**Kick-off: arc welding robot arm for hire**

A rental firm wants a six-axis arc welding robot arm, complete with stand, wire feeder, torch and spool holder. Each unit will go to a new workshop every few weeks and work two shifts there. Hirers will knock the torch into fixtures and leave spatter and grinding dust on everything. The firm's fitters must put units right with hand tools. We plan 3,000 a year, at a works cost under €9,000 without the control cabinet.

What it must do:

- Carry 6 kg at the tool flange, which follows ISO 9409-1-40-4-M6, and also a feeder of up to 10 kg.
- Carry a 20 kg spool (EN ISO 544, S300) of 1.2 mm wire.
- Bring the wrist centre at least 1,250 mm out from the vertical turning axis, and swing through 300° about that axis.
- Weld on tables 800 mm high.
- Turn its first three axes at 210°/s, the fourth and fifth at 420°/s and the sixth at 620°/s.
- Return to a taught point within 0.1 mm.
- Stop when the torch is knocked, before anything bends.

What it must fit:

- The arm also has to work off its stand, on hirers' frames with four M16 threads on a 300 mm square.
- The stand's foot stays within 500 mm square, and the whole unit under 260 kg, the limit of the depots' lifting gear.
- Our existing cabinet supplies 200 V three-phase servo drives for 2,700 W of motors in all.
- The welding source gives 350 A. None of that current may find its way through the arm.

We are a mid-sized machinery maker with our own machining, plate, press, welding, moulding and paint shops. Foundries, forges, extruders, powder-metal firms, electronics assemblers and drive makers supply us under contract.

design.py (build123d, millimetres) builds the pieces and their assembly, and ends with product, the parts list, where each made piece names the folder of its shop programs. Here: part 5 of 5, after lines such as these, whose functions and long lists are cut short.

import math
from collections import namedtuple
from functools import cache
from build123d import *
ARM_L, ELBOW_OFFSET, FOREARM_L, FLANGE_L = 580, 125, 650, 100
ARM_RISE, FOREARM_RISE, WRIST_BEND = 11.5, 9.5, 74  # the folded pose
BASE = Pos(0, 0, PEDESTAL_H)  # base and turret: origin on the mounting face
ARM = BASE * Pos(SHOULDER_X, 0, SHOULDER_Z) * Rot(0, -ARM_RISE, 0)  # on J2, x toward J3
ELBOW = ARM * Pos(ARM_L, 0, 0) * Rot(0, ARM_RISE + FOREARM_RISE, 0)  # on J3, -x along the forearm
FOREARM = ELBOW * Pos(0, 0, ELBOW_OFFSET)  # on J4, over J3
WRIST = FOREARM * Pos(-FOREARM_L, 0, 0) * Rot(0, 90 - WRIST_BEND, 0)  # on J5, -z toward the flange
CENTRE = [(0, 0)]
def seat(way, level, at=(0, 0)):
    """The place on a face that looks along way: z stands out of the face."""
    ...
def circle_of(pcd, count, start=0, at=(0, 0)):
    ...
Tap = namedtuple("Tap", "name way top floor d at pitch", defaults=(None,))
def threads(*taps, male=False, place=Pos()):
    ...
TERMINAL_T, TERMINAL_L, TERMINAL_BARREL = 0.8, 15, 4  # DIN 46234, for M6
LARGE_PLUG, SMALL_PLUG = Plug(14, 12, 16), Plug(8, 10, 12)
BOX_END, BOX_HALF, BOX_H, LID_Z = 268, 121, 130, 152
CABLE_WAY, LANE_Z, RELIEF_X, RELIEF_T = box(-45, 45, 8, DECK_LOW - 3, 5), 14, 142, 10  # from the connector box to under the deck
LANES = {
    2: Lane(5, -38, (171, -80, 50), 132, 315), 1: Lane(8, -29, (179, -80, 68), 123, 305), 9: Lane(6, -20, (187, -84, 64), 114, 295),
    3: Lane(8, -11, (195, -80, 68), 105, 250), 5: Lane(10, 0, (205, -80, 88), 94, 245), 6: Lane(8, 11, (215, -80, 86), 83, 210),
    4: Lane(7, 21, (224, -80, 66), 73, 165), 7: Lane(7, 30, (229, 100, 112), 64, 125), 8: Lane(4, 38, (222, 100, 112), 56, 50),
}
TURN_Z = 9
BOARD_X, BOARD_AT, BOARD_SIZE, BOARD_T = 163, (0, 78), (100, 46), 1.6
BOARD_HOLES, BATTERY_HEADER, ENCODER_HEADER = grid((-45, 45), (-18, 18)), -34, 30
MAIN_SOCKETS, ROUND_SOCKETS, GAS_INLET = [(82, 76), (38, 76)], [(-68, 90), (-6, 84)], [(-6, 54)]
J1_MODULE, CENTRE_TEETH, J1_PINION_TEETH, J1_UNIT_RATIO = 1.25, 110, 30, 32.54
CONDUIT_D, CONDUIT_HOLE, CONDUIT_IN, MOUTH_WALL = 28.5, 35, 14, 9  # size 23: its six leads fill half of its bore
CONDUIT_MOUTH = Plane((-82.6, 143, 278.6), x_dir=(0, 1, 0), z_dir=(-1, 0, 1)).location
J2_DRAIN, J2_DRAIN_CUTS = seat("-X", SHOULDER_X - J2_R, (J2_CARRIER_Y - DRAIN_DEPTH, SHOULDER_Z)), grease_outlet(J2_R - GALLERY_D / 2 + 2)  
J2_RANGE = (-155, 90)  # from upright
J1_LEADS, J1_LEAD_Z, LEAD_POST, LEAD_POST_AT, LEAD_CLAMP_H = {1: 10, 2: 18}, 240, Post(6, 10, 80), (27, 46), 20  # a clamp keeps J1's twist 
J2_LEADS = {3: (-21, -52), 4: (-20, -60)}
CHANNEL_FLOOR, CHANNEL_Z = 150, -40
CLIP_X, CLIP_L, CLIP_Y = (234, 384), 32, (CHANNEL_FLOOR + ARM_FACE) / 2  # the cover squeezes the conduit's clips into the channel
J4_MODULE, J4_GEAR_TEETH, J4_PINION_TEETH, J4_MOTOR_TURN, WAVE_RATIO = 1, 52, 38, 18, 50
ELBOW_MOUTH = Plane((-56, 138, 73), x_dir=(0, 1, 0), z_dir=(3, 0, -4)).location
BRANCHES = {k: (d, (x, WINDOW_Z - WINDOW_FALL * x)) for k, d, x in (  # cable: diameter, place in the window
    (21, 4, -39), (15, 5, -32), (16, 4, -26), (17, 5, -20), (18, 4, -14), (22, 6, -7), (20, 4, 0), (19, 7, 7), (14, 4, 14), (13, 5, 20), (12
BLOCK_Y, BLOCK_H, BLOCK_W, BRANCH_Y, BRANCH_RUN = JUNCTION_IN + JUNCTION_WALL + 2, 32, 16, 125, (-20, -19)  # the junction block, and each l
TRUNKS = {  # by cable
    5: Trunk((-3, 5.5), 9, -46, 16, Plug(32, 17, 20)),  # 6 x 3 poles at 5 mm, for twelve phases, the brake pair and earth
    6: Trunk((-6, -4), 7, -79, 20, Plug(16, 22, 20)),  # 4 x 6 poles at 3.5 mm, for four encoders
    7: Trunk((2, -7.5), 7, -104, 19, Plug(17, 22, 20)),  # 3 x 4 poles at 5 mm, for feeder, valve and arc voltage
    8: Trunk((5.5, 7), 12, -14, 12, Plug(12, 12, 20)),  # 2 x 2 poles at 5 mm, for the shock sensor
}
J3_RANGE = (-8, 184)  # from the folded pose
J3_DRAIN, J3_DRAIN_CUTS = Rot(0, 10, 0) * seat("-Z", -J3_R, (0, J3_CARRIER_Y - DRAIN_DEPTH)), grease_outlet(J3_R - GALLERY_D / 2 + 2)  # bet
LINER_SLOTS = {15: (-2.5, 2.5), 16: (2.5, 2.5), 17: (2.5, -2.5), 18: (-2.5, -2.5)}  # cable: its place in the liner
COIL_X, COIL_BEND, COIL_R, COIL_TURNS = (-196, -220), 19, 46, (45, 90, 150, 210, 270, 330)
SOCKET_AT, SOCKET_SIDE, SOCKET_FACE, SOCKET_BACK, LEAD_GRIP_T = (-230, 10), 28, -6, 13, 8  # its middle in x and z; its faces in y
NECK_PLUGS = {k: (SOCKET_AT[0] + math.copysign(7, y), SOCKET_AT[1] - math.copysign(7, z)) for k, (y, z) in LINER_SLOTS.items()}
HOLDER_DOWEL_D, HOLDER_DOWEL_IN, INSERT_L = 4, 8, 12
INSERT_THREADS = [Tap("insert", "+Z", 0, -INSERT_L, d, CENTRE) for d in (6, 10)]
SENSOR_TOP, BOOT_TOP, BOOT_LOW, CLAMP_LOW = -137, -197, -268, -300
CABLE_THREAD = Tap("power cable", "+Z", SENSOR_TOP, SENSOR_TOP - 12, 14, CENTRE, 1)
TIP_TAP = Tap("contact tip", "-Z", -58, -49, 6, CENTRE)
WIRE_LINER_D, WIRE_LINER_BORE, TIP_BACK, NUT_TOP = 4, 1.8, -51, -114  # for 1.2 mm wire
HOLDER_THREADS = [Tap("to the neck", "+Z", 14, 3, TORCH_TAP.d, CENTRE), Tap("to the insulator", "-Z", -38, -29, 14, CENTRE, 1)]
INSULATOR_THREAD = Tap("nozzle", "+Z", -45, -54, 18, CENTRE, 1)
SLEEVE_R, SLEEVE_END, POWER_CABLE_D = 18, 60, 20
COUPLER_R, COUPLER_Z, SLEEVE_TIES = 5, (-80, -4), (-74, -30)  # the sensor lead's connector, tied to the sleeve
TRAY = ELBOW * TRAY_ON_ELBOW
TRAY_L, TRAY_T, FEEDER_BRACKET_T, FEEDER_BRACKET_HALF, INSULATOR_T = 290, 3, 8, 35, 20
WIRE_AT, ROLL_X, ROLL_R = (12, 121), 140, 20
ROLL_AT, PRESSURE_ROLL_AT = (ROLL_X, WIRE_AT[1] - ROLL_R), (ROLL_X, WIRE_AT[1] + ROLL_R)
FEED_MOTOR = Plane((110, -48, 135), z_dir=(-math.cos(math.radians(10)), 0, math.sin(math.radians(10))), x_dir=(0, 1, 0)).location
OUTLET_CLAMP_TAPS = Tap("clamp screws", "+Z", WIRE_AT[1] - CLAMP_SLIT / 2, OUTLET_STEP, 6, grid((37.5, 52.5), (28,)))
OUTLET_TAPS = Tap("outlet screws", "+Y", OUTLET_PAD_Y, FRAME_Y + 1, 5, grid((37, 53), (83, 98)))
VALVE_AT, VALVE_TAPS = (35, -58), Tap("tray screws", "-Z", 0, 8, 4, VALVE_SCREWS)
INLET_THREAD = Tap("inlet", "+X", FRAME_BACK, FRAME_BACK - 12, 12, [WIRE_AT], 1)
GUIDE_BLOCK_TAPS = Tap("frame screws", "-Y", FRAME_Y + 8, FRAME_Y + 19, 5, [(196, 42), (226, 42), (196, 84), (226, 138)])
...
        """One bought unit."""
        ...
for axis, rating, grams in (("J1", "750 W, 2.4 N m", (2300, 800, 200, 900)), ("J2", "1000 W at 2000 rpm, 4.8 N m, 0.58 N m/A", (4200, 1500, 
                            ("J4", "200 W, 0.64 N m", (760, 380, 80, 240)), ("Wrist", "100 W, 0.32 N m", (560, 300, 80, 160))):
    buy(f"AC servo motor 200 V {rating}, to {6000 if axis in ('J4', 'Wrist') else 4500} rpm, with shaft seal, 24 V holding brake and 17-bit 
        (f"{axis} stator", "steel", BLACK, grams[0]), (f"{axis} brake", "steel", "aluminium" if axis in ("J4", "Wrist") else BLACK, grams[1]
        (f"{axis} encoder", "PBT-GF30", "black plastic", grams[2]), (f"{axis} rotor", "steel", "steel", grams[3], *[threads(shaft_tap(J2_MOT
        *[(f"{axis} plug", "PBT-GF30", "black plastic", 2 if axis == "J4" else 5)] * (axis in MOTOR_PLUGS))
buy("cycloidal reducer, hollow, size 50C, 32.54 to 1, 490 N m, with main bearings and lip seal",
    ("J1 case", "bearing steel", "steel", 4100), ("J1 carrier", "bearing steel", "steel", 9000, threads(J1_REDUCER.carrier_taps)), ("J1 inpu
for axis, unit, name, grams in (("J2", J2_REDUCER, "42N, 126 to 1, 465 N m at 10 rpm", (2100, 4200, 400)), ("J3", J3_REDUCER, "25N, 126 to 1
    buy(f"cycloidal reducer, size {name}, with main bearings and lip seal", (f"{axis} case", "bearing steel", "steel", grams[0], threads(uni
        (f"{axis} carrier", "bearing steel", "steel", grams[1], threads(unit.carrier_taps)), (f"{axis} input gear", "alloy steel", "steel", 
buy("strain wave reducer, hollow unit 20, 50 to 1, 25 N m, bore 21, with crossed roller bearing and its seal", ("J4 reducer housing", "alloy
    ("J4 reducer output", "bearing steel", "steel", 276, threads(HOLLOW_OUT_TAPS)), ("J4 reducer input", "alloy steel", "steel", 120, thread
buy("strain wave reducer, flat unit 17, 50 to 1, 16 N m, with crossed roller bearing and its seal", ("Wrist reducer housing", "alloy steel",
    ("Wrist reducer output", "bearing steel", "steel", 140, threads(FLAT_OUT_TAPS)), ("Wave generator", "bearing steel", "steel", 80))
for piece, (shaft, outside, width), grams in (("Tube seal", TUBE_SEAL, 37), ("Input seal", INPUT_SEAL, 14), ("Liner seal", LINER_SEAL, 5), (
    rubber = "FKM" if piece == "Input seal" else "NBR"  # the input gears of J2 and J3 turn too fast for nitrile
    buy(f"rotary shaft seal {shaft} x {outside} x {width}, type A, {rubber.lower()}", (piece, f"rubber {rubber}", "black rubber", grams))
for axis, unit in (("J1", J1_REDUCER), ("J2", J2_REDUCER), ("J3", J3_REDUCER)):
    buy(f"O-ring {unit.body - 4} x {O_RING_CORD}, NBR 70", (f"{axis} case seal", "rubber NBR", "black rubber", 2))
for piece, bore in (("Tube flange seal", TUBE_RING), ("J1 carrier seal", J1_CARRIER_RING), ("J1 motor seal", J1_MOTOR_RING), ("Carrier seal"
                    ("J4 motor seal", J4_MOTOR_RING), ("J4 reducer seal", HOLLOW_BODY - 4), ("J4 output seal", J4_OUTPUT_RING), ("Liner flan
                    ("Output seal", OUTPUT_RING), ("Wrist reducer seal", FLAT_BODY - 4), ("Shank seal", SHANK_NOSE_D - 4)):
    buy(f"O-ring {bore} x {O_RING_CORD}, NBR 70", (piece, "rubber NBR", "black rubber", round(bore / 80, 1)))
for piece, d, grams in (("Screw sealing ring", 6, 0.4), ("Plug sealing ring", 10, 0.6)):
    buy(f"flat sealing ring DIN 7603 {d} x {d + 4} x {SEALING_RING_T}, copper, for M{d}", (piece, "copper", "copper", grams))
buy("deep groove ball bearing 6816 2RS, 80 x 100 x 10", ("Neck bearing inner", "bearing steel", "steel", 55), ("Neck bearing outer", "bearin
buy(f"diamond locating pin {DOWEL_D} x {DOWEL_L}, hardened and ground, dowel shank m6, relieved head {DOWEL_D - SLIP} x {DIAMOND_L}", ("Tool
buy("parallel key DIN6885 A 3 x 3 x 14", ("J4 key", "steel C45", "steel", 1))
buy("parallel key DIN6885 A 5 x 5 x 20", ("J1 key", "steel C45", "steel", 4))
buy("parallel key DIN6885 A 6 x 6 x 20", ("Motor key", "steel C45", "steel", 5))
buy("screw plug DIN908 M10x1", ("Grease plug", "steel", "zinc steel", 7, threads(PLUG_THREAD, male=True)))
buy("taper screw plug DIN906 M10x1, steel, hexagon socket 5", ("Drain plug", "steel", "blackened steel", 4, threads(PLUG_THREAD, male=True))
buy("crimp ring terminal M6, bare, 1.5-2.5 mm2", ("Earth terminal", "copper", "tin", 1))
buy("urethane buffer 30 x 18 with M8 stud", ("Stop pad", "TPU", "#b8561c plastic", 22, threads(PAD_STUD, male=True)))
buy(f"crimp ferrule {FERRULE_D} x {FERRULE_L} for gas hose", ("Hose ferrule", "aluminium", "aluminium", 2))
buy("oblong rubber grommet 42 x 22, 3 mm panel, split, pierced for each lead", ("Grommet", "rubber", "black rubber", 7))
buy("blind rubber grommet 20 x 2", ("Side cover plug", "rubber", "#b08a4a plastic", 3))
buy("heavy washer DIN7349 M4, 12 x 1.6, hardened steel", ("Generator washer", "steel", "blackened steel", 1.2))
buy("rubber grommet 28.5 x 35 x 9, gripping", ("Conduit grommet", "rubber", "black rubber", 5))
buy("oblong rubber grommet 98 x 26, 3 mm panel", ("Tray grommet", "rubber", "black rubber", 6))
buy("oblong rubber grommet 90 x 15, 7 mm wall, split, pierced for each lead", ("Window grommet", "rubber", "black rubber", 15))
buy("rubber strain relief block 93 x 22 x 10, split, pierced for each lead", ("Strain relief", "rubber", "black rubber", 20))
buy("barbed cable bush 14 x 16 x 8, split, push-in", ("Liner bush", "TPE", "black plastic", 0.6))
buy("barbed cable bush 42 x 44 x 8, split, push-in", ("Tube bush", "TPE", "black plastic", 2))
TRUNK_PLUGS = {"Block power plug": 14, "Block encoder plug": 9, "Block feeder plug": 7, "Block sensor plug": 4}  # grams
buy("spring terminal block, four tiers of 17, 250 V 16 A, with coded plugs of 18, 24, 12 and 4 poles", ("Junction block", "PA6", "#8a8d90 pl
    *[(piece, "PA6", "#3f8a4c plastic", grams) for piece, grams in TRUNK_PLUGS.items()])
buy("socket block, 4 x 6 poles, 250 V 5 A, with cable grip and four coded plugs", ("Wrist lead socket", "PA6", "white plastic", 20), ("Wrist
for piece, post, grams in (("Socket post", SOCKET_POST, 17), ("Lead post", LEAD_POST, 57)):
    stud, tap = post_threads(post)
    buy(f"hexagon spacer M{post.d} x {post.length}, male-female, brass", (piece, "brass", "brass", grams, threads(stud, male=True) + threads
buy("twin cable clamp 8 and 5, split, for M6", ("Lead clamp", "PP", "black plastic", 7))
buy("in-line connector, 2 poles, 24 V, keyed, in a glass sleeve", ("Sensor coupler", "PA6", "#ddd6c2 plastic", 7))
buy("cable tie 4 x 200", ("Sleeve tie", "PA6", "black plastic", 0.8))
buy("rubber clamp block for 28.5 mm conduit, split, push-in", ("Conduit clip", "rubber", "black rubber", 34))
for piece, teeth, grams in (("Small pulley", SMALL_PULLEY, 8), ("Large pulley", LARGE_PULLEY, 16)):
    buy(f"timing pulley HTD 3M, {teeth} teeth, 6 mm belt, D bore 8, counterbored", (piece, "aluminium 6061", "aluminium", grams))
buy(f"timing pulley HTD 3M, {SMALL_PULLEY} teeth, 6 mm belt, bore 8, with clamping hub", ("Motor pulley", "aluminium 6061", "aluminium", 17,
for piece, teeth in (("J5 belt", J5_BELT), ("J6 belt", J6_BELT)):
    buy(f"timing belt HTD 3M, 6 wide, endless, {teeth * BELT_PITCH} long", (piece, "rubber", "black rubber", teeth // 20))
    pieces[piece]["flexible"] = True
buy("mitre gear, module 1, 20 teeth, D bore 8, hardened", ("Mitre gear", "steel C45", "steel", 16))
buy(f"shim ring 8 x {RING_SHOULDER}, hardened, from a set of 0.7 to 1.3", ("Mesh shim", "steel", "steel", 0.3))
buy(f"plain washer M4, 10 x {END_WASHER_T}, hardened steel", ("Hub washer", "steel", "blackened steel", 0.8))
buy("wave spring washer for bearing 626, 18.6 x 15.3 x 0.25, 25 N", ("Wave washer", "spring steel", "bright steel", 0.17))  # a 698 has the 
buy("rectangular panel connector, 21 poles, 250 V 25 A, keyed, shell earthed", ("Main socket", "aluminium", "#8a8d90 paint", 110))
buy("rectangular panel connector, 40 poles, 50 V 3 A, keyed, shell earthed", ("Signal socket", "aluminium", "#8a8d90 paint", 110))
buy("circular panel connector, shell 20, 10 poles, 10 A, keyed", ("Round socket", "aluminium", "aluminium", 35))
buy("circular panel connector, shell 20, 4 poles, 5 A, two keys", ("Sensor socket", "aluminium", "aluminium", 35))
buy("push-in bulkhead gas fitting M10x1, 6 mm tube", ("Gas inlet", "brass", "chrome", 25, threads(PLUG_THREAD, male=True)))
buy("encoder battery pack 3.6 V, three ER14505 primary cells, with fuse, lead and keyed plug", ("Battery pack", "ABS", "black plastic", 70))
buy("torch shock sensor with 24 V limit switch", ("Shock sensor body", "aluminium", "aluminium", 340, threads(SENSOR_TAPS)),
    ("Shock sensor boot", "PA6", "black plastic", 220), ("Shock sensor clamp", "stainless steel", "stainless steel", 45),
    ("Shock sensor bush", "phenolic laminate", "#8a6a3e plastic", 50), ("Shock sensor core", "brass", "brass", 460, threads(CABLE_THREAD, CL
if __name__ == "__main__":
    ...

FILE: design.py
    buy(f"threaded insert M6 in M10 x {INSERT_L}, steel", ("Holder insert", "steel", "zinc steel", 4, threads(INSERT_THREADS[0]) + threads(INSERT_THREADS[1], male=True)))
    buy("PTFE sleeve 16 x 18, cut to length", ("Neck sleeve", "PTFE", "white plastic", 17))
    buy("contact tip M6 for 1.2 mm wire", ("Contact tip", "copper", "copper", 14, threads(TIP_TAP._replace(floor=TIP_BACK), male=True)))
    buy("torch liner, coiled steel 4 x 1.8, cut to length", ("Torch liner", "spring steel", "steel", 24))
    for piece in ("Torch liner", "Neck sleeve", "Sleeve tie", "Wave washer"):
        pieces[piece]["flexible"] = True
    buy("nozzle insulator, 350 A", ("Nozzle insulator", "phenolic laminate", "aluminium", 14, threads(HOLDER_THREADS[1]._replace(floor=-27)) + threads(INSULATOR_THREAD, male=True)))
    buy("coaxial power cable 350 A, torch end", ("Cable nut", "brass", "brass", 80, threads(CABLE_THREAD._replace(floor=SENSOR_TOP - 10), male=True)), ("Cable sleeve", "PVC", "black plastic", 260))
    buy("coaxial power cable 350 A, feeder end", ("Power pin", "brass", "brass", 235, threads(POWER_TAP)), ("Cable plug", "PA6", "#1670c0 plastic", 260),
        ("Plug sleeve", "PVC", "black plastic", 60))
    buy("wire feeder with 24 V 80 W gear motor and encoder, 22 m/min", ("Feeder frame", "aluminium", "#b22a24 paint", 900, threads(OUTLET_TAPS)), ("Feeder guides", "PA6-GF30", "black plastic", 600, threads(INLET_THREAD, GUIDE_BLOCK_TAPS)),
        ("Feeder outlet", "brass", "brass", 260, threads(OUTLET_CLAMP_TAPS)), ("Feeder inlet", "brass", "chrome", 120, threads(Tap("shank", "+Z", 0, -10, 12, CENTRE, 1), male=True)),
        ("Feeder gearbox", "aluminium", "#b9bab8 paint", 900, threads(GEARBOX_TAPS) + threads(FEED_MOTOR_TAPS, place=FEED_MOTOR)), ("Feeder motor", "steel", "#23262c paint", 1400), ("Feed roll", "steel", "steel", 250), ("Pressure roll", "steel", "steel", 170))
    buy("solenoid gas valve 24 V 5 W", ("Gas valve", "aluminium", "aluminium", 150, threads(VALVE_TAPS)), ("Valve coil", "steel", "#3a3d40 paint", 130))
    buy("wire spool hub 50 mm with drag brake and lock knob", ("Spool spindle", "aluminium", "aluminium", 190, threads(SPOOL_TAP)), ("Spool hub", "PA6", "#26272b plastic", 240, threads(KNOB_THREAD)),
        ("Spool knob", "PA6", "black plastic", 55, threads(KNOB_THREAD._replace(floor=HUB_L - 16), male=True)))
    buy("wire inlet guide M12", ("Wire guide", "PA6", "black plastic", 20, threads(GUIDE_THREAD, male=True)))

    COUNTS = {name: len(places) for name, (_, places) in SCREWS.items()} | {"Base washer": 4, "Tray washer": 4, "Standoff": 2, "Stop pad": 4, "Conduit clip": 2, "Liner bush": 2, "Belt cover": 2, "Motor plate": 2}

    COUNTS |= {f"{axis} plug": 2 for axis in MOTOR_PLUGS} | {"Hose ferrule": 2, "Holder dowel": 4, "Holder insert": 2, "Socket post": 2, "Wrist lead plug": 4, "Eye hole washer": 2, "Neck collar": 2, "Sleeve tie": 2}

    def each(*names):
        """The copies of these pieces; a name that has its number stands for that copy."""
        return [copy for name in names for copy in ([name] if "-" in name or "@" in name else [f"{name}-{k + 1}" for k in range(COUNTS.get(name, 1))])]

    def motor_case(axis, number=1):
        return [f"{axis} {part}-{number}" for part in ("stator", "brake", "encoder")]

    def rings(part, bush):
        """Of the bearing that locates the shaft, and of the one that floats."""
        return [f"Shaft bearing {part}-{2 * bush - k}" for k in (1, 0)]

    def at(frame, *p):
        return list((frame * Pos(*p)).position) if p else list(frame.position)

    def along(frame, *v):
        return list(((frame * Pos(*v)).position - frame.position).normalized())

    BUSH_COPIES = ["Bearing bush-1", "Mitre bush-1", "Mitre bush-2"]
    FEEDER = ["Feeder frame", "Feeder guides", "Feeder outlet", "Feeder inlet", "Feeder gearbox", "Feeder motor"]
    SENSOR = ["Shock sensor body", "Shock sensor boot", "Shock sensor clamp", "Shock sensor bush", "Shock sensor core"]
    ARM_RINGS, ARM_GREASE_PLUGS = ([f"{name}-{k}" for k in (1, 2, 3, 4)] for name in ("Plug sealing ring", "Grease plug"))
    bodies = {
        "base": each("Base"),
        "turret": each("Turret", "J1 case", "J1 case seal", "J1 case screw", "Tube seal", "J1 motor seal", "Plug sealing ring-5", "Grease plug-5", *motor_case("J1"), "J1 motor screw", "J1 stop", "J1 stop screw", "Turret cover", "Grommet", "Conduit grommet-1", "Turret cover screw", "Eye hole bolt",
                       "Turret side cover", "Side cover screw", "Rating plate", "Rating plate screw", "J2 carrier", "J2 carrier screw", "Input seal-1", "Carrier seal-1", *motor_case("J2"), "J2 motor screw", "Motor cap-1", "J2 cap screw",
                       "Spool post", "Post spacer", "Spool guard", "Guide strap", "Guide plate", "Wire guide", "Guide nut", "Spool spindle", "Spool axle screw", "Post bolt", "Post screw",
                       "Eye hole washer", "Side cover plug", "J1 plug", "J2 plug", "Drain plug-5", "Lead post", "Lead clamp", "Lead clamp screw", "Crest screw"),
        "lower arm": each("Lower arm", "Conduit clip", "Clip screw", "Arm cover", "Arm cover screw", "Stop pad", *ARM_RINGS, *ARM_GREASE_PLUGS, "Earth terminal-2", "Earth screw-2", "J2 case", "J2 case seal", "J2 case screw", "J3 case", "J3 case seal", "J3 case screw"),
        "elbow": each("Elbow housing", "Conduit grommet-2", "Window grommet", "Elbow cover", "Elbow cover screw", "J3 carrier", "J3 carrier screw", "Input seal-2", "Carrier seal-2", *motor_case("J3"), "J3 motor screw", "Motor cap-2", "J3 cap screw",
                      "J4 reducer housing", "J4 reducer seal", "J4 motor seal", "J4 reducer screw", *motor_case("J4"), "Neck bearing outer", "J4 motor screw", "Liner seal", "Feeder bracket", "Feeder bracket screw", "Feeder tray", "Tray grommet", "Tray washer", "Tray screw", "Cable hook", "Hook screw",
                      "Feeder insulator", *FEEDER, "Guide block screw", "Gearbox screw", "Feed motor screw", "Feeder screw", "Gas valve", "Valve coil", "Valve screw", "Outlet screw", "Outlet clamp screw", "Power pin", "Power bolt", "Cable plug",
                      "Plug sleeve", "Hose ferrule", "Junction block", "Block screw", *TRUNK_PLUGS, "J3 plug", "J4 plug", "Drain plug-2", "Drain plug-6", "Drain plug-7"),
        "forearm": each("Forearm neck", "J4 reducer output", "J4 output seal", "Liner flange seal", "J4 liner", "Liner bush", "Neck screw", "Hatch", "Hatch screw", "Forearm fork", "Fork screw", "Belt cover", "Belt cover screw", "Motor plate",
                        *motor_case("Wrist", 1), *motor_case("Wrist", 2), "Neck bearing inner", "J5 motor screw", "J6 motor screw", "J5 plate screw", "J6 plate screw", "J5 belt", "J6 belt",
                        "Bearing bush", "Mitre bush-1", "Wave washer-1", "Wave washer-2", *rings("outer", 1), *rings("outer", 2), "J5 output screw", "Cheek bush screw", "Cheek bearing inner", "Wrist reducer output-1",
                        "Output seal-1", "Socket post", "Wrist lead socket", "Wrist lead grip", "Wrist socket screw", "Wrist lead plug"),
        "wrist": each("Wrist body", "Wrist reducer housing-1", "Wrist reducer housing-2", "J5 reducer screw", "J6 reducer screw", "Cheek bearing outer", "Mitre bush-2", "Wave washer-3", *rings("outer", 3), "Wrist bush screw", "Wrist ring",
                      "Wrist reducer seal-1", "Wrist reducer seal-2", "Flange seal", "Drain plug-3", "Drain plug-4", "Wrist lug screw"),
        "torch": each("Tool flange", "Wrist reducer output-2", "Flange screw", "Tool dowel", "Tool mount", "Tool screw", "Torch bracket", "Tongue screw", "Sensor holder", "Holder dowel", "Holder insert", "Holder screw", "Sensor screw", *SENSOR,
                      "Torch neck", "Torch neck screw", "Torch liner", "Tip holder", "Contact tip", "Nozzle insulator", "Nozzle", "Cable nut", "Cable sleeve",
                      "Output seal-2", "Neck shank", "Shank seal", "Neck sleeve", "Neck jacket", "Neck collar", "Holder sleeve", "Sensor coupler", "Sleeve tie"),
        "J1 centre gear": each("J1 input sleeve", "Centre gear", "Centre gear screw"),
        "J1 rotor": each("J1 rotor", "J1 key", "J1 pinion", "J1 pinion screw"),
        "J2 rotor": each("J2 rotor", "Motor key-1", "J2 input gear", "Screw sealing ring-1", "Input gear screw-1"),
        "J3 rotor": each("J3 rotor", "Motor key-2", "J3 input gear", "Screw sealing ring-2", "Input gear screw-2"),
        "J4 input": each("J4 reducer input", "J4 gear", "J4 gear screw"),
        "J4 rotor": each("J4 rotor", "J4 key", "J4 pinion", "J4 pinion screw"),
        "J5 input": each("J5 shaft", "Wave generator-1", "Generator washer-1", "Generator screw-1", *rings("inner", 1), "Bearing spacer", "Large pulley", "Hub washer-1", "Hub screw-1"),
        "J5 rotor": each("Wrist rotor-1", "Motor pulley-1", "Pulley screw-1"),
        "J6 input": each("J6 shaft", "Mitre gear-2", "Mesh shim-2", "Hub washer-4", "Hub screw-4", "Generator spacer", "Wave generator-2", "Generator washer-2", "Generator screw-2", *rings("inner", 3)),
        "J6 cross shaft": each("Mitre shaft-1", "Mitre gear-1", "Mesh shim-1", "Hub washer-3", "Hub screw-3", *rings("inner", 2), "Small pulley", "Hub washer-2", "Hub screw-2"),
        "J6 rotor": each("Wrist rotor-2", "Motor pulley-2", "Pulley screw-2"),
        "feed roll": each("Feed roll"),
        "pressure roll": each("Pressure roll"),
        "spool": each("Spool hub", "Spool knob"),
    }

    # ------------------------------------------------------------ motion
    def hinge(name, on, moves, frame, axis=(0, 0, 1), **limits):
        return {"name": name, "type": "hinge", "on": on, "moves": moves or name, "at": at(frame), "axis": along(frame, *axis), **limits}

    J2_BACK = 90 - ARM_RISE
    RAISED, OPENED = {"J2": -50}, {"J3": J2_BACK - FOREARM_RISE}  # out of the folded pose: arm raised, forearm square to it
    joints = [
        hinge("J1", "base", "turret", J1_UNIT, range=[-170, 170]),
        hinge("J2", "turret", "lower arm", J2_UNIT, range=[end - J2_BACK for end in J2_RANGE]),
        hinge("J3", "lower arm", "elbow", J3_UNIT, range=list(J3_RANGE), after=RAISED),
        hinge("J4", "elbow", "forearm", J4_UNIT, range=[-180, 180]),
        # The torch stands beside the flange: it clears the forearm all through J5 when turned aside, and all through J6 on a straight wrist.
        # Elsewhere the controller limits the one axis by the other, and J4 and J6 by what the torch cable allows
        hinge("J5", "forearm", "wrist", J5_UNIT, range=[WRIST_BEND - 140, WRIST_BEND + 140], after=OPENED | {"J6": 90}),  # -50 to +230 from flange down
        hinge("J6", "wrist", "torch", J6_UNIT, range=[-360, 360], after=OPENED | {"J5": WRIST_BEND}),
        hinge("J1 centre gear", "turret", None, J1_UNIT), hinge("J1 rotor", "turret", None, J1_DRIVE, (0, 0, -1)),
        hinge("J2 rotor", "lower arm", None, J2_DRIVE),  # it runs in its motor on the turret; lying on the J2 axis, it is counted from the arm
        hinge("J3 rotor", "elbow", None, J3_DRIVE),
        hinge("J4 input", "elbow", None, J4_UNIT), hinge("J4 rotor", "elbow", None, J4_DRIVE),
        hinge("J5 input", "forearm", None, J5_UNIT), hinge("J5 rotor", "forearm", None, J5_DRIVE),
        # The cross shaft runs in the forearm's cheek, on the J5 axis. It is counted from the wrist, in which its mitre gear meshes,
        # and the turn that J5 adds to it and to the J6 rotor is left to "with" among the drives
        hinge("J6 input", "wrist", None, J6_UNIT), hinge("J6 cross shaft", "wrist", None, CHEEK_BEARING), hinge("J6 rotor", "forearm", None, J6_DRIVE),
        hinge("feed roll", "elbow", None, TRAY * seat("+Y", WIRE_AT[0], ROLL_AT)), hinge("pressure roll", "elbow", None, TRAY * seat("+Y", WIRE_AT[0], PRESSURE_ROLL_AT)),
        hinge("spool", "turret", None, SPOOL, holds_by=["Spool spindle-1", "Spool hub-1"]),
    ]
    CYCLOID_RATIO = 125  # 126 less one, as the case turns

    def couple(follows, drive, follower, driver, **how):
        return {"follows": follows, "drive": drive, "between": [follower, driver], **how}

    couples = [
        couple("J1 centre gear", "J1", "J1 input sleeve-1", "J1 carrier-1", ratio=-J1_UNIT_RATIO, unit=True),
        couple("J1 rotor", "J1 centre gear", "J1 pinion-1", "Centre gear-1", ratio=-CENTRE_TEETH / J1_PINION_TEETH),
        couple("J2 rotor", "J2", "J2 input gear-1", "J2 carrier-1", ratio=-CYCLOID_RATIO - 1, unit=True),
        couple("J3 rotor", "J3", "J3 input gear-1", "J3 carrier-1", ratio=CYCLOID_RATIO, unit=True),
        couple("J4 input", "J4", "J4 reducer input-1", "J4 reducer output-1", ratio=-WAVE_RATIO, unit=True),
        couple("J4 rotor", "J4 input", "J4 pinion-1", "J4 gear-1", ratio=-J4_GEAR_TEETH / J4_PINION_TEETH),
        couple("J5 input", "J5", "Wave generator-1", "Wrist reducer housing-1", ratio=WAVE_RATIO + 1, unit=True),
        couple("J5 rotor", "J5 input", "Motor pulley-1", "Large pulley-1", belt="J5 belt-1"),
        couple("J6 input", "J6", "Wave generator-2", "Wrist reducer output-2", ratio=-WAVE_RATIO, unit=True),
        couple("J6 cross shaft", "J6 input", "Mitre gear-1", "Mitre gear-2", ratio=-1),
        couple("J6 rotor", "J6 cross shaft", "Motor pulley-2", "Small pulley-1", belt="J6 belt-1"),
        couple("pressure roll", "feed roll", "Pressure roll-1", "Feed roll-1", friction=True),  # through the wire between them, which is the user's
    ]
    # Rated: motor torque x ratio x efficiency (0.8 cycloidal, 0.7 strain wave); peak: three times that; each within the reducer's rating.
    # Stretched out with 6 kg, J1 (56 kg m2) is at full speed in 0.3 s; lifting, J2 (40 kg m2) takes 0.5 s and J3 (9 kg m2) 0.2 s.
    # J2 and J3 give their rated torque for good up to 96 degrees a second, and run faster only for the second that a move lasts:
    # at full speed, 4375 rpm, their back-EMF is 153 V, and their peaks take 10.3 and 6.1 N m, or 18 and 11 A.
    # J1 to J3 run in grade 00 grease, J4 and the wrist in stiff grease; lip seals, O-rings and sealed (2RS) bearings keep it in.
    # J1 to J4 have an inlet and an outlet on opposite sides of their gears; the outlet is open while grease goes in. Each wrist room has a plug.
    drives = [
        {"joint": "J1", "by": ["J1 stator-1", "J1 rotor-1"], "rated": 228, "peak": 684, "speed": 210, "brake": True},
        {"joint": "J2", "by": ["J2 stator-1", "J2 rotor-1"], "rated": 465, "peak": 1029, "speed": 210, "brake": True},
        {"joint": "J3", "by": ["J3 stator-1", "J3 rotor-1"], "rated": 260, "peak": 612, "speed": 210, "brake": True},
        {"joint": "J4", "by": ["J4 stator-1", "J4 rotor-1"], "rated": 25, "peak": 56, "speed": 420, "brake": True},
        {"joint": "J5", "by": ["Wrist stator-1", "Wrist rotor-1"], "rated": 15, "peak": 34, "speed": 420, "brake": True},
        {"joint": "J6", "by": ["Wrist stator-2", "Wrist rotor-2"], "rated": 11, "peak": 33, "speed": 620, "brake": True, "with": "J5"},
        {"joint": "feed roll", "by": ["Feeder gearbox-1", "Feed roll-1"], "rated": 3, "peak": 6, "speed": 1050},
    ]
    joins = [
        ["Pedestal column-1", "Pedestal foot-1", "weld"], ["Pedestal top-1", "Pedestal column-1", "weld"],  # MAG fillets all round
        ["Spool guard-1", "Spool post-1", "weld"], ["Guide strap-1", "Spool guard-1", "weld"], ["Guide plate-1", "Guide strap-1", "weld"],  # MAG stitches
        *[[standoff, "Box lid-1", "press"] for standoff in each("Standoff")], *[[bush, "J4 liner-1", "press"] for bush in each("Liner bush")],
        ["Strain relief-1", "Base-1", "press"], ["Tube seal-1", "Turret-1", "press"], ["Input seal-1", "Turret-1", "press"], ["Input seal-2", "Elbow housing-1", "press"], ["Liner seal-1", "Elbow housing-1", "press"],
        *[[f"Tube bush-{k}", "Cable tube-1", "press"] for k in (1, 2)], *[[clip, "Lower arm-1", "press"] for clip in each("Conduit clip")], ["Flange seal-1", "Wrist ring-1", "press"],
        *[[rings("outer", k)[0], bush, "glue"] for k, bush in enumerate(BUSH_COPIES, 1)],  # a slip fit, with retaining compound; the other outer ring slides
        *[[f"Motor pulley-{k}", f"Wrist rotor-{k}", "clamp"] for k in (1, 2)],
        *[[r, shaft, "press"] for k, shaft in enumerate(("J5 shaft-1", "Mitre shaft-1", "J6 shaft-1"), 1) for r in rings("inner", k)],
        ["Neck bearing inner-1", "Forearm neck-1", "press"], ["Cheek bearing outer-1", "Wrist body-1", "press"],  # their other rings slip in; the reducers locate J4 and J5
        ["Tool dowel-1", "Tool flange-1", "press"], ["Neck shank-1", "Torch neck-1", "solder"], ["Neck shank-1", "Shock sensor core-1", "clamp"],
        *[[f"Holder dowel-{k}", "Torch bracket-1", "press"] for k in (1, 2)], ["Power pin-1", "Feeder outlet-1", "clamp"],
        *[[collar, "Neck jacket-1", "press"] for collar in each("Neck collar")], ["Hose ferrule-1", "Gas valve-1", "crimp"], ["Hose ferrule-2", "Power pin-1", "crimp"],
        *[[tie, held, "tie"] for tie in each("Sleeve tie") for held in ("Cable sleeve-1", "Sensor coupler-1")],
    ]

    # ------------------------------------------------------------ order of assembly
    def put(names, frame=None, travel=0, way=(0, 0, 1)):
        """These copies come in along an axis of the frame: its z, from below if the travel is negative."""
        step = {"put": each(*([names] if isinstance(names, str) else names))}
        return step | ({"from": along(frame, *(math.copysign(1, travel) * v for v in way)), "travel": abs(travel)} if frame else {})

    def drive_in(name, *numbers):
        """Screws go in along their own axis."""
        size, places = SCREWS[name]
        numbers = numbers or range(1, len(places) + 1)
        return put([f"{name}-{k}" for k in numbers], places[numbers[0] - 1], int(size.split("x")[1]) + 60)

    def plug_in(name, place, *moves):
        """Plugs are brought to their sockets by these moves, and pushed home."""
        return {"put": each(name), "path": [[8 * v for v in along(place, 0, 0, 1)], *moves]}

    def group(name, *steps):
        return {"group": name, "steps": list(steps)}

    def end_screw(k):
        return [put(f"Hub washer-{k}", HUB_ENDS[k - 1], 20), drive_in("Hub screw", k)]

    def cartridge(name, k, shaft):
        """One bearing is pressed onto the shaft by its inner ring; bush, wave washer and the other bearing follow, and then a mitre gear on its shim."""
        place, (locating, floating) = BUSHES[k - 1], zip(rings("inner", k), rings("outer", k))
        if k == 1:
            first, last = [put(locating, place, 50), put("Bearing spacer", place, 30)], []
        else:
            first, last = [put(locating, place, -30)], [put(f"Mesh shim-{k - 1}", place, -20), put(f"Mitre gear-{k - 1}", place, -30), *end_screw(k + 1)]
        return group(name, put(shaft), *first, put(BUSH_COPIES[k - 1], place, 70), put(f"Wave washer-{k}", place, 40), put(floating, place, 40), *last)

    def wrist_reducer(axis, k, place, *more):
        return [group(f"{axis} reducer", put([f"Wrist reducer housing-{k}", f"Wrist reducer output-{k}", *more]), put(f"Wrist reducer seal-{k}", place, -30), put(f"Output seal-{k}", place, 20)),
                put(f"@{axis} reducer", place, 50)]

    def wrist_motor(axis, k, place):
        return [group(f"{axis} motor", put([*motor_case("Wrist", k), f"Wrist rotor-{k}"]), put(f"Motor plate-{k}", place, 40), drive_in(f"{axis} motor screw"), put(f"Motor pulley-{k}", place, 30), drive_in("Pulley screw", k)),
                put(f"@{axis} motor", place, 130)]

    def main_motor(axis, k, place):
        return [group(f"{axis} motor", put([*motor_case(axis), f"{axis} rotor"]), put(f"Motor key-{k}", place, 80, (1, 0, 0)), put(f"{axis} input gear", place, 60), put(f"Screw sealing ring-{k}", place, 20), drive_in("Input gear screw", k)),
                put(f"@{axis} motor", place, -240), drive_in(f"{axis} motor screw"), put(f"Motor cap-{k}", place, -60), drive_in(f"{axis} cap screw")]

    X, Y = (1, 0, 0), (0, 1, 0)
    order = [
        put("Pedestal foot"), put("Pedestal column", BASE, 50), put("Pedestal top", BASE, 50),
        group("J1 reducer", put(["J1 case", "J1 carrier", "J1 input sleeve"]), put("J1 case seal", BASE, 40), put("Centre gear", BASE, 30), drive_in("Centre gear screw")),
        group("turret", put("Turret"), drive_in("Crest screw"), put("Drain plug-5", BASE * J2_DRAIN, 30), put("Conduit grommet-1", BASE * CONDUIT_MOUTH, 20), put("Tube seal", BASE, -70), put("@J1 reducer", BASE, -80), drive_in("J1 case screw"), put("J1 stop", BASE, -120), drive_in("J1 stop screw")),
        group("base", put("Base"), put("Drain plug-1", BASE, 40, Y), put("J1 carrier seal", BASE, 130), put("@turret", BASE, 160), drive_in("J1 carrier screw"),
              put("Tube flange seal", BASE, -50), put("Cable tube", BASE, -180), drive_in("Tube screw"),
              # The harness is laid under the deck and up the tube now, while the base is open below.
              put("Tube bush-1", BASE, -40), put("Tube bush-2", BASE, 150), {"put": ["Strain relief-1"], "path": [[40, 0, 0], [0, 0, 50], [110, 0, 0]]}),
        put("@base", BASE, 60), put("Base washer", BASE, 50), drive_in("Base bolt"), drive_in("Earth bolt"),
        group("J1 motor", put([*motor_case("J1"), "J1 rotor"]), put("J1 key", J1_ROTOR, 70, X), put("J1 pinion", J1_DRIVE, 40), drive_in("J1 pinion screw")),
        put("Lead post", BASE, 150), put("J1 motor seal", BASE, 160), put("@J1 motor", BASE, 200), drive_in("J1 motor screw"), put("Plug sealing ring-5", BASE, 150), put("Grease plug-5", BASE, 150),
        put("Input seal-1", J2_UNIT, 70), put("Carrier seal-1", J2_UNIT, 70), put(["J2 carrier", "J2 case"], J2_UNIT, 140), drive_in("J2 carrier screw"), put("J2 case seal", J2_UNIT, 40), *main_motor("J2", 1, J2_DRIVE),
        group("lower arm", put("Lower arm"), put(["Stop pad-1", "Stop pad-3"], ARM, 40), put(["Stop pad-2", "Stop pad-4"], ARM, -40)),
        put("@lower arm", J2_UNIT, 120), drive_in("J2 case screw"),
        group("J4 reducer", put(["J4 reducer housing", "J4 reducer output", "J4 reducer input"]), put("J4 reducer seal", J4_UNIT, -40), put("J4 gear", J4_UNIT, -30), drive_in("J4 gear screw")),
        group("J4 motor", put([*motor_case("J4"), "J4 rotor"]), put("J4 key", J4_ROTOR, 40, X), put("J4 pinion", J4_DRIVE, 40), drive_in("J4 pinion screw")),
        group("elbow", put("Elbow housing"), put("Conduit grommet-2", ELBOW * ELBOW_MOUTH, 20), put("Window grommet", ELBOW, -30, Y), put("Input seal-2", J3_UNIT, 160), put("Carrier seal-2", J3_UNIT, 160),
              put(["J3 carrier", "J3 case"], J3_UNIT, 160), drive_in("J3 carrier screw"), put("J3 case seal", J3_UNIT, 120),
              put("Liner seal", J4_UNIT, -220), put("@J4 reducer", J4_UNIT, 130), drive_in("J4 reducer screw"),
              put("J4 motor seal", J4_UNIT, -150), put("@J4 motor", J4_UNIT, -240), drive_in("J4 motor screw"),
              put("Drain plug-2", ELBOW, -30, Y), put("Drain plug-6", ELBOW * J3_DRAIN, 30), put("Drain plug-7", ELBOW, 30),
              {"put": ["Junction block-1"], "path": [[6.5 * v for v in along(ELBOW, -5, 0, 4)], [0, 80, 0]]}, drive_in("Block screw")),
        put("@elbow", J3_UNIT, -100), drive_in("J3 case screw"), *main_motor("J3", 2, J3_DRIVE), put(ARM_RINGS, J2_UNIT, 90), put(ARM_GREASE_PLUGS, J2_UNIT, 90),
        group("neck", put("Forearm neck"), put(["Neck bearing inner", "Neck bearing outer"], J4_UNIT, -60), put("J4 output seal", J4_UNIT, -20)),
        put("@neck", J4_UNIT, 70), put("Liner flange seal", J4_UNIT, 140), put("J4 liner", J4_UNIT, 240), drive_in("Neck screw"),
        put("Liner bush-1", J4_UNIT, 140), put("Liner bush-2", J4_UNIT, -150), put("Socket post", FOREARM, 140), put(["Wrist lead socket", "Wrist lead grip"], J4_UNIT, 80), drive_in("Wrist socket screw"),
        cartridge("J5 cartridge", 1, "J5 shaft"), cartridge("cross cartridge", 2, "Mitre shaft"), cartridge("J6 cartridge", 3, "J6 shaft"),
        group("wrist", put("Wrist body"), drive_in("Wrist lug screw"), put(["Cheek bearing inner", "Cheek bearing outer"], J6_SIDE, 20),
              *wrist_reducer("J5", 1, J5_UNIT, "Wave generator-1"), drive_in("J5 reducer screw"), put(["Drain plug-3", "Drain plug-4"], WRIST, -20, X)),
        put("Forearm fork", J4_UNIT, 40), drive_in("Fork screw"), put("@wrist", J4_UNIT, 130),
        put("@J5 cartridge", J5_SIDE, 70), drive_in("J5 output screw"), put("Generator washer-1", J6_SIDE, 90), put("Generator screw-1", J6_SIDE, 100),  # through the other cheek
        put("@J6 cartridge", J6_DOWN, 90), drive_in("Wrist bush screw"), put("@cross cartridge", J6_SIDE, 70), drive_in("Cheek bush screw"),  # the mesh is checked now
        put("Generator spacer", J6_UNIT, 40), put("Wave generator-2", J6_UNIT, 40), put("Generator washer-2", J6_UNIT, 20), drive_in("Generator screw", 2), *wrist_reducer("J6", 2, J6_UNIT),
        group("wrist ring", put("Wrist ring"), put("Flange seal", WRIST, 20)), put("@wrist ring", J6_UNIT, 30), drive_in("J6 reducer screw"),
        group("flange", put("Tool flange"), put("Tool dowel", J6_UNIT, 30)), put("@flange", J6_UNIT, 30), drive_in("Flange screw"),
        # Each belt is endless, and is never prised over a flange. It is laid round the motor's pulley and the loose shaft pulley, and slides on with that
        # while the motor is pushed in; the motor's plate then draws it tight
        *wrist_motor("J5", 1, J5_DRIVE), put("Large pulley", J5_SIDE, 30), {"put": ["J5 belt-1"], "in_place": "wound"}, *end_screw(1), drive_in("J5 plate screw"),
        *wrist_motor("J6", 2, J6_DRIVE), put("Small pulley", J6_SIDE, 30), {"put": ["J6 belt-1"], "in_place": "wound"}, *end_screw(2), drive_in("J6 plate screw"),
        plug_in("Wrist lead plug", J6_SIDE, [90 * v for v in along(FOREARM, 0, 0, 1)]),  # through the hatch
        put("Conduit clip", BASE, 70, Y), *[plug_in(plug, BLOCK_PLUGS[5], [0, 80, 0]) for plug in TRUNK_PLUGS], plug_in("J1 plug", MOTOR_PLUGS["J1"][0], [-70, 0, 0], [0, 130, 0]),
        put("Lead clamp", BASE, 60), drive_in("Lead clamp screw"), put("J3 plug", ELBOW, 30, Y), put("J4 plug", ELBOW, 15, Y),
        *[step for k, post in enumerate(EARTH_POSTS, 1) for step in (put(f"Earth terminal-{k}", post, 130), drive_in("Earth screw", k))],
        put("Backup board", BOARD, 130), drive_in("Board screw"),
        group("panel", put("Connector panel"), put(["Main socket", "Signal socket", "Round socket", "Sensor socket", "Gas inlet"], PANEL, 40), drive_in("Socket screw")),
        put("@panel", PANEL, 130), drive_in("Panel screw"),  # the contacts are latched in while the panel stands off on its loops
        group("lid", put("Box lid"), put("Standoff", BASE, 20), put("Battery pack", BASE, -30), drive_in("Battery screw")),
        put("@lid", BASE, 60), drive_in("Lid screw"),
        put("Turret cover", BASE, 30), put("Grommet", BASE, 30), put("J2 plug", BASE, 30, X),  # J2's plugs pass the bare hole; the split grommet follows
        drive_in("Turret cover screw"), put("Eye hole washer", BASE, 30), drive_in("Eye hole bolt"),
        put("Turret side cover", BASE, 40, Y), drive_in("Side cover screw"), put("Side cover plug", BASE, 20, Y), put("Rating plate", BASE, -30, Y), drive_in("Rating plate screw"),
        put("Arm cover", BASE, 30, Y), drive_in("Arm cover screw"), drive_in("Clip screw"), put("Elbow cover", BASE, 40, Y), drive_in("Elbow cover screw"),
        put("Hatch", FOREARM, 60), drive_in("Hatch screw", 1), drive_in("Hatch screw", 2),
        put("Belt cover-1", J6_SIDE, 30), drive_in("Belt cover screw", *range(1, 10)), put("Belt cover-2", J5_SIDE, 30), drive_in("Belt cover screw", *range(10, 19)),
        put("Feeder bracket", ELBOW, 40), drive_in("Feeder bracket screw"),
        group("tray", put("Feeder tray"), put("Tray grommet", TRAY, 20), put("Cable hook", TRAY, -40), drive_in("Hook screw"), put(["Gas valve", "Valve coil"], TRAY, 30), drive_in("Valve screw")),
        group("feeder", put([*FEEDER, "Feed roll", "Pressure roll"]), drive_in("Guide block screw"), drive_in("Gearbox screw"), drive_in("Feed motor screw"), drive_in("Outlet screw")),
        put("@tray", TRAY, 80), put("Feeder insulator", TRAY, 80), put("Tray washer", TRAY, 40), drive_in("Tray screw"), put("@feeder", TRAY, 80), drive_in("Feeder screw"),
        put(["Power pin", "Cable plug", "Plug sleeve"], TRAY, -40, X), drive_in("Outlet clamp screw"), drive_in("Power bolt"), *[put(f"Hose ferrule-{k}", place, -22) for k, place in enumerate(FERRULES, 1)],
        group("holder", put("Sensor holder"), put("Holder insert", WRIST, 20, X)), group("bracket", put("Torch bracket"), put(["Holder dowel-1", "Holder dowel-2"], WRIST, -20, X)),
        group("torch", put(SENSOR), put(["Holder dowel-3", "Holder dowel-4"], WRIST, 20, X), put("@holder", WRIST, 40, X), drive_in("Sensor screw"), put("@bracket", WRIST, 40, X), drive_in("Holder screw"),
              put("Tool mount", WRIST, 40, (1, 0, -1)), drive_in("Tongue screw")),
        # Jacket and sleeve go over the conductor while all three are straight, and they are bent as one
        group("conductor", put("Torch neck"), {"put": ["Neck jacket-1"], "along": "Torch neck-1"}, put("Neck shank", TORCH, 30)),
        group("swan neck", put("@conductor"), {"put": ["Neck sleeve-1"], "in_place": "threaded"}, put("Neck collar-1", TORCH, 50), put("Neck collar-2", TIP, -20), put("Shank seal", TORCH, 20)),
        put("@torch", J6_UNIT, 40), drive_in("Tool screw"), put("@swan neck", TORCH, -50), drive_in("Torch neck screw"),
        put("Tip holder", TIP, -30), {"put": ["Torch liner-1"], "in_place": "threaded"}, put("Contact tip", TIP, -30), put("Holder sleeve", TIP, -100), put("Nozzle insulator", TIP, -80), put("Nozzle", TIP, -60),
        put(["Cable nut", "Cable sleeve"], TORCH, 40), put("Sensor coupler", TORCH, -30, X), {"put": each("Sleeve tie"), "in_place": "tied"},
        group("spool holder", put("Spool post"), put("Spool guard", SPOOL, 30), put("Guide strap", SPOOL, -70), put("Guide plate", STRAP_TOP, 30),
              put("Wire guide", STRAP_TOP, -40), put("Guide nut", STRAP_TOP, 20), put(["Spool spindle", "Spool hub", "Spool knob"], SPOOL, 30), drive_in("Spool axle screw")),
        put("@spool holder", SPOOL, 60), drive_in("Post screw"), put("Post spacer", SPOOL, 60), drive_in("Post bolt"),
    ]

    # ------------------------------------------------------------ cables
    def on(body, frame, *points):
        return [(body, (frame * Pos(*p)).position) for p in points]

    def laid(d, *runs, hangs=0):
        """The points of a lead along straight runs, bent at each corner to a little over three diameters.
        Its last corners, where it hangs free, take the widest bends that fit."""
        way = [stop for run in runs for stop in run]
        heads = [(q - p).normalized() for (_, p), (_, q) in zip(way, way[1:])]
        through = [(*way[0], heads[0])]
        for k, ((body, p), a, b) in enumerate(zip(way[1:], heads, heads[1:]), 1):
            back = 3.15 * d * math.tan(math.radians(a.get_angle(b)) / 2)
            if k >= len(heads) - hangs:
                back = 0.48 * min((p - way[k + side][1]).length for side in (-1, 1))
            through += [(body, p - a * back, a), (body, p + b * back, b)] if back > 1 else [(body, p, (a + b).normalized())]
        return [[body, list(p), list(v)] for body, p, v in [*through, (*way[-1], heads[-1])]]

    def held(body, frame, p, v):
        return [[body, at(frame, *p), along(frame, *v)]]

    def lead(d, *runs, finish="black rubber", hangs=0):
        return {"d": d, "finish": finish, "through": laid(d, *runs, hangs=hangs)}

    def riser(k, socket, slot, *runs, **finish):
        """Cable k from the back of a socket, round its loop, through the strain relief, round under the deck and up the tube"""
        d, y, (x, side, top), radius, turn = LANES[k]
        loop = [(BOX_END - 15, *socket), (x, *socket), (x, side, top), (x, side, LANE_Z), (x, y, LANE_Z)]
        start = math.degrees(math.asin(y / radius))
        steps = round(math.radians(start + turn) * radius / (5.5 * d + 6))
        coil = [(*circle_of(2 * radius, 1, start - (start + turn) * step / steps)[0], TURN_Z if step else LANE_Z) for step in range(steps + 1)]
        return lead(d, on("base", BASE, *loop, *coil, (*slot, TURN_Z)), *runs, **finish)

    def to_conduit(k, socket, slot, top, run, place, **finish):
        return riser(k, socket, slot, on("turret", BASE, (*slot, top)), on("turret", BASE * CONDUIT_MOUTH, (*place, -run), (*place, -CONDUIT_IN)), **finish)

    def into(body, place, plug, straight):
        """The last run of a lead, into the back of its plug."""
        return on(body, place, (0, 0, plug.long + straight), (0, 0, plug.long))

    def to_j2(k, socket, slot, bend, top, plug):
        x, y = J2_LEADS[k]
        return riser(k, socket, slot, on("turret", BASE, (*slot, bend), (x, y, 246), (x, y, top), (-66, y - 8, top)), into("turret", MOTOR_PLUGS["J2"][plug], LARGE_PLUG, 13))

    def trunk(k):
        """The end of cable k, from the conduit to its plug on the junction block"""
        slot, run, _, straight, plug = TRUNKS[k]
        return lead(LANES[k].d, on("elbow", ELBOW * ELBOW_MOUTH, (*slot, -CONDUIT_IN), (*slot, -CONDUIT_IN - run)), into("elbow", BLOCK_PLUGS[k], plug, straight))

    def branch(k, y, *runs, **how):
        """Cable k from the junction block out of the box's window, as far as y"""
        d, (x, z) = BRANCHES[k]
        start = on("elbow", ELBOW, (x + BRANCH_RUN[0], BRANCH_Y, z + BRANCH_RUN[1]), (x, BRANCH_Y, z))
        if k == 22:  # the gas hose comes whole out of the conduit, and passes over the block
            start = on("elbow", ELBOW * ELBOW_MOUTH, (7.5, -1, -CONDUIT_IN), (7.5, -1, -24)) + on("elbow", ELBOW, (-72, 151, 124), (x, 151, z))
        return lead(d, start, on("elbow", ELBOW, (x, y, z)), *runs, **how)

    def to_forearm(k):
        """Down behind the J4 motor, along the liner and once round the neck to its socket"""
        x, (y, z) = BRANCHES[k][1][0], LINER_SLOTS[k]
        cable = branch(k, y, on("elbow", ELBOW, (x, y, ELBOW_OFFSET + z)), on("forearm", FOREARM, (COIL_X[0] + COIL_BEND, y, z)))
        pitch, (plug_x, plug_z) = (COIL_X[1] - COIL_X[0]) / (COIL_TURNS[-1] - COIL_TURNS[0]), NECK_PLUGS[k]
        coil = [((COIL_X[0] + y, COIL_BEND, z), Y)]
        for turn in COIL_TURNS:
            u, v = circle_of(2 * (COIL_R - z), 1, turn)[0]
            coil.append(((COIL_X[0] + y + pitch * (turn - COIL_TURNS[0]), u, v), (math.degrees(pitch), -v, u)))
        coil += [((plug_x, SOCKET_BACK + back, plug_z), (0, -1, 0)) for back in (LEAD_GRIP_T, 0)]
        cable["through"] += [held("forearm", FOREARM, *place)[0] for place in coil]
        return cable

    def motor_lead(k, straight, *points):
        """A wrist motor's own lead, from its plug on cable k"""
        return lead(BRANCHES[k][0], into("forearm", FOREARM * seat("-Y", SOCKET_FACE, NECK_PLUGS[k]), SMALL_PLUG, straight)[::-1], on("forearm", FOREARM, *points))

    def to_j3(k, plug, z):
        x = BRANCHES[k][1][0]
        return branch(k, 66, on("elbow", ELBOW, (x + 40, 46, 172), (x + 56, 36, 90), (x + 54, 4, z)), into("elbow", MOTOR_PLUGS["J3"][plug], LARGE_PLUG, 18), hangs=4)

    def to_j4(k, plug):
        return branch(k, 86, into("elbow", MOTOR_PLUGS["J4"][plug], SMALL_PLUG, 4))

    def earth(body, post, run):
        return lead(3, run, on(body, post, *[(x, 0, TERMINAL_BARREL / 2) for x in (2 * TERMINAL_L, TERMINAL_L)]), finish="#7fa51e plastic")

    shoulder_loop = on("turret", BASE * CONDUIT_MOUTH, (0, 0, -CONDUIT_IN), (0, 0, 0), (12, 0, 120)) + on("lower arm", ARM, (64, 178, 116), (184, CLIP_Y, CHANNEL_Z))
    conduit = lead(CONDUIT_D, shoulder_loop, on("lower arm", ARM, *[(x, CLIP_Y, CHANNEL_Z) for x in (*CLIP_X, 418)], (640, 205, -140)), on("elbow", ELBOW * ELBOW_MOUTH, (0, 0, 16), (0, 0, -CONDUIT_IN)))
    arm_earth = earth("lower arm", EARTH_POSTS[1], on("lower arm", ARM, (244, CLIP_Y, CHANNEL_Z), (258, CLIP_Y, CHANNEL_Z)))
    arm_earth["through"][:0] = laid(CONDUIT_D, shoulder_loop, on("lower arm", ARM, (CLIP_X[0], CLIP_Y, CHANNEL_Z)))
    sensor_lead = branch(21, 70, on("elbow", ELBOW, (-44, 56, 208), (-176, 52, 208)),
                         on("elbow", TRAY, (-93, -16, 40), (-94, -15, 146), (-118, 36, 147), (-160, 42, 100), (-196, 4, 96), (-250, -3, 122), (-298, 4, 150), (-335, -1, 128), (-425, 6, 108), (-480, 2, 122), (-535, -1, 134)), hangs=9)
    sensor_lead["through"] += held("elbow", TRAY, (-560, 0, 116), (-1, 0, -1.3)) + held("torch", TORCH, (20, 0, SLEEVE_END), (0, 0.3, -1))
    sensor_lead["through"] += held("torch", TORCH, (0, 21, 32), (-1, 0, -0.8)) + held("torch", COUPLER, (0, 0, COUPLER_Z[1]), (0, 0, -1))

    def cable_tie(body, p, v):
        place = TRAY * Plane(p, z_dir=v).location
        turn = circle_of(POWER_CABLE_D + 2, 6)
        return {"d": 2.5, "finish": "black plastic", "through": [held(body, place, (x, y, 0), (-y, x, 0))[0] for x, y in turn + turn[:1]]}

    ARCH_ON = ["torch", "torch", "elbow", "elbow", "elbow"]
    GAS, GREY = "#2f6fb5 plastic", "#4b4f55 plastic"

    # Supply rails, each fused at its source. The controller and the welding supply stand in cabinets of their own; their cables end at the panel's sockets:
    # X1 (outer main socket), X2 (inner main socket), X3 (middle round socket) and X4 (outer round socket). No plug fits another's socket.
    #   200 V three-phase from six servo amplifiers, X1, 25 A a pole: 18 motor poles, the brake pair and earth
    #   24 V 2.5 A brake release from the safety relay, X1      5 V 1.5 A for the encoders from the servo board, X2
    #   3.6 V 0.3 mA encoder backup from the battery pack, through the backup board to the back of X2
    #   24 V 6 A for feeder and gas valve from the welding supply, X3      24 V 20 mA stop chain, X4
    #   36 V 350 A welding current: the installer's lead under the power bolt, cable 24, the shock sensor's core, the neck's shank and inner tube, tip holder, contact tip, wire;
    #     back from the work by the installer's return lead. Feeder insulator and sensor holder keep it out of the robot; the sensor's bush,
    #     the neck's sleeve and collars, the holder sleeve and the nozzle insulator keep the outside of the torch dead.
    # Earth: from X1 to the base by cable 28, to the lower arm by 5, 10 and 29, and to turret, elbow and forearm by each motor's earth core and bare flange.
    # Motor and brake, by amplifier and cable (peak current, core size)      Encoder, by serial input and cable
    #   J1: amplifier 1, cable 1 (14 A, 1.25 mm2)                             input 1, cable 2
    #   J2: amplifier 2, cable 3 (18 A, 1.5 mm2)                              input 2, cable 4
    #   J3: amplifier 3, cables 5, 10, 11 (11 A, 1 mm2)                       input 3, cables 6, 10, 12
    #   J4: amplifier 4, cables 5, 10, 13 (5 A, 0.5 mm2)                      input 4, cables 6, 10, 14
    #   J5: amplifier 5, cables 5, 10, 15, 34 (3 A, 0.3 mm2)                  input 5, cables 6, 10, 16, 35
    #   J6: amplifier 6, cables 5, 10, 17, 36 (3 A, 0.3 mm2)                  input 6, cables 6, 10, 18, 37
    # Feed motor and its encoder: the welding supply's governor, cables 7, 10, 19. Gas valve: its valve output, cables 7, 10, 20. Arc voltage: its sense input, cables 7, 10, 19, 44.
    # Shock sensor: in the stop chain, cables 8, 10, 21, 38. The stop buttons sit on pendant and cabinet, in the same two-channel chain,
    # which drops the amplifiers' contactor, the brake rail and the arc. Gas: hoses 9, 10, 22, 23 and the torch cable, 24. There is no fan: the castings cool the motors.
    # Wire: spool, wire guide, feeder, cable 24, torch liner, contact tip. Spool, wire and the conduit from guide to feeder are the user's.
    # Cables 5 to 8 and hose 9 run through conduit 10. The cables are plugged into the elbow's junction block, which shares their cores out to 11 to 21.
    # The leads through J1 and J4 are robot cable, rated for a twist of 360 degrees a metre. Each is gripped by its sheath on both sides of the joint,
    # with 600 mm or more lying loose between the grips: 300 degrees a metre at most, before the coils take their share by bending.
    cables = [
        riser(1, (86, 68), (10, 7), on("turret", BASE, (10, 7, J1_LEAD_Z), (J1_LEADS[1], 98, J1_LEAD_Z)), into("turret", MOTOR_PLUGS["J1"][0], LARGE_PLUG, 26)),
        riser(2, (42, 56), (16, -4), on("turret", BASE, (J1_LEADS[2], -4, J1_LEAD_Z), (J1_LEADS[2], 88, J1_LEAD_Z)), into("turret", MOTOR_PLUGS["J1"][1], LARGE_PLUG, 17)),
        to_j2(3, (78, 68), (9, -3), 180, 318, 0),
        to_j2(4, (34, 66), (-10, -12), 167, 310, 1),
        to_conduit(5, (82, 88), (-7, 6), 200, 90, (-3.5, 5)),
        to_conduit(6, (38, 86), (-7, -4), 239, 136, (7, -2)),
        to_conduit(7, ROUND_SOCKETS[1], (0, -1), 205, 102, (1, -7), finish=GREY),
        to_conduit(8, ROUND_SOCKETS[0], (-4, -12), 239, 92, (-2.5, -2.5)),
        to_conduit(9, GAS_INLET[0], (2, 15), 190, 95, (5, 5), finish=GAS),
        conduit,  # 10: up the lower arm, looped at J2 and J3
        to_j3(11, 0, 7.5), to_j3(12, 1, -7.5),
        to_j4(13, 0), to_j4(14, 1),
        *[to_forearm(k) for k in LINER_SLOTS],
        branch(19, 26, on("elbow", ELBOW, (88, -4, 172), (134, -18, 140), (106, -44, 114), (56, -50, 130), (8, -49, 176)),
               on("elbow", TRAY, (100, -49, -12), (100, -49, 30), (80, -50, 66), (84, -54, 104)), finish=GREY, hangs=8),
        branch(20, 20, on("elbow", ELBOW, (60, -30, 184)), on("elbow", TRAY, (166, -52, -16), (164, -54, 22), (96, -56, 34), (72, -58, 54), (54, -58, 54)), hangs=6),
        sensor_lead,  # 21: tied along the torch cable
        branch(22, 14, on("elbow", ELBOW, (50, -44, 188)), on("elbow", TRAY, (146, -58, -14), (140, -58, 16), (70, -58, 16))),
        lead(7, on("elbow", TRAY, (VALVE_NIPPLE, -58, 16), (-96, -58, -4), (-82, 12, 40), (-8, 12, 38)), on("elbow", FERRULES[1], (0, 0, 0)), hangs=3),  # 23
        {"d": POWER_CABLE_D, "finish": "black rubber", "through": held("torch", TORCH, (0, 0, SLEEVE_END), (0, 0, 1))  # 24: current, gas and wire
         + [held(body, TRAY, *place)[0] for body, place in zip(ARCH_ON, ARCH)] + held("elbow", TRAY, (PLUG_FRONT - PLUG_SLEEVE_L, *WIRE_AT), (1, 0, 0))},
        *[lead(2, on("base", BASE, (222 + pole, -30, 136), (222 + pole, -18, 136), (222 + pole, -18, 116 - pole), (186 + pole, BATTERY_HEADER, 116 - pole), (186 + pole, BATTERY_HEADER, BOARD_AT[1] - pole), (BOARD_X + BOARD_T, BATTERY_HEADER, BOARD_AT[1] - pole)), finish=colour)
          for pole, colour in ((-1.25, "red plastic"), (1.25, "black plastic"))],  # 25, 26: battery to backup board
        lead(4, on("base", BASE, (BOARD_X + BOARD_T, ENCODER_HEADER, BOARD_AT[1]), (190, ENCODER_HEADER, BOARD_AT[1]), (190, -62, BOARD_AT[1]), (238, -62, 75), (238, 38, 75), (BOX_END - 15, 38, 75)), finish="red plastic"),  # 27: backup board to X2
        earth("base", EARTH_POSTS[0], on("base", BASE, (BOX_END - 15, 82, 56), (242, 82, 56), (242, 98, 22), (242, -92, 22))),  # 28
        arm_earth,  # 29: inside the conduit as far as its first clip
        *[trunk(k) for k in TRUNKS],  # 30 to 33: the ends of cables 5 to 8
        motor_lead(15, 24, (-318, -9, 33.5), (-416, -12, 33.5), (-417, -17, 14)), motor_lead(16, 27, (-280, -24, -3), (-318, -3, 33.5), (-416, -6, 33.5), (-417, -10, 14)),  # 34, 35: J5
        motor_lead(17, 33, (-279, -7, 23), (-310, 16, -5), (-336, 16, -5)), motor_lead(18, 25, (-310, 10, 4), (-336, 10, 4)),  # 36, 37: J6
        lead(4, on("torch", COUPLER, (0, 0, COUPLER_Z[0]), (0, 0, -104)), on("torch", TORCH, (-10, -22, -118), (12, -30, -128), (12, -30, -150))),  # 38: the shock sensor's own lead
        *[cable_tie(body, *place) for body, place in zip(ARCH_ON, ARCH)],  # 39 to 43: ties round the torch cable
        lead(2, on("elbow", FEEDER_OUTLET, (SENSE_SCREW[0], -13.2, SENSE_SCREW[1] - 3.5)), on("elbow", TRAY, (9, -2, 90), (22, -16, 82), (38, -26, 62), (80, -34, 74), (82, -42, 104)), finish="red plastic", hangs=4),  # 44
    ]

    def pose(seconds, *angles, wire=0):
        move = {f"J{k}": angle for k, angle in enumerate(angles, 1)}
        return {"move": move | {"feed roll": wire}, "seconds": seconds, "steady": True} if wire else {"move": move, "seconds": seconds}

    product = {
        "name": "OTC Daihen FD-V6 six-axis arc welding robot",
        "yearly": 3000,
        "pieces": pieces, "bodies": bodies, "joins": joins, "joints": joints, "couples": couples, "drives": drives, "cables": cables, "order": order,
        "tools": [{"on": "Tool flange-1", "at": at(WRIST, 0, 0, -FLANGE_L), "payload_kg": 6}],
        "show": [
            pose(1.1, 40, -85, 72, 35, -15, -70),
            pose(0.8, 12, -132, 111, 1, 18, -22),
            pose(0.8, 6, -124, 97, -8, 28, -9, wire=360), pose(0.8, -1, -122, 91, -17, 33, 3, wire=720), pose(0.8, -7, -124, 93, -26, 34, 15, wire=1080),
            pose(0.7, -35, -80, 70, -45, 10, 60),
            pose(1.1, 0, 0, 0, 0, 0, 0),
        ],
        "stands": False, "mounted": ["Pedestal foot-1"],
        "spec": {
            "mates": [["Tool flange-1", "PCD 40"], ["Base-1", "holes 300"]],
            "flows": [{"of": "argon", "bar": 0.1, "in": at(TORCH, 2.5, 0, -118), "out": at(TIP, 5.5, 0, -87), "bore": 2}],
            "volts": 200, "watts": 2700,
            "loads": [{"on": "Feeder tray-1", "newtons": 100, "way": [0, 0, -1], "at": at(TRAY, TRAY_L / 2, 0, 0)},  # the 10 kg that the upper arm may carry
                      {"on": "Spool hub-1", "newtons": 200, "way": [0, 0, -1], "at": at(SPOOL, 0, 25, HUB_L / 2)},  # a full spool
                      {"on": "Tool flange-1", "newtons": 60, "way": [0, 0, -1], "at": at(WRIST, 0, 0, -FLANGE_L)}],
            "grams": 221000,
        },
    }
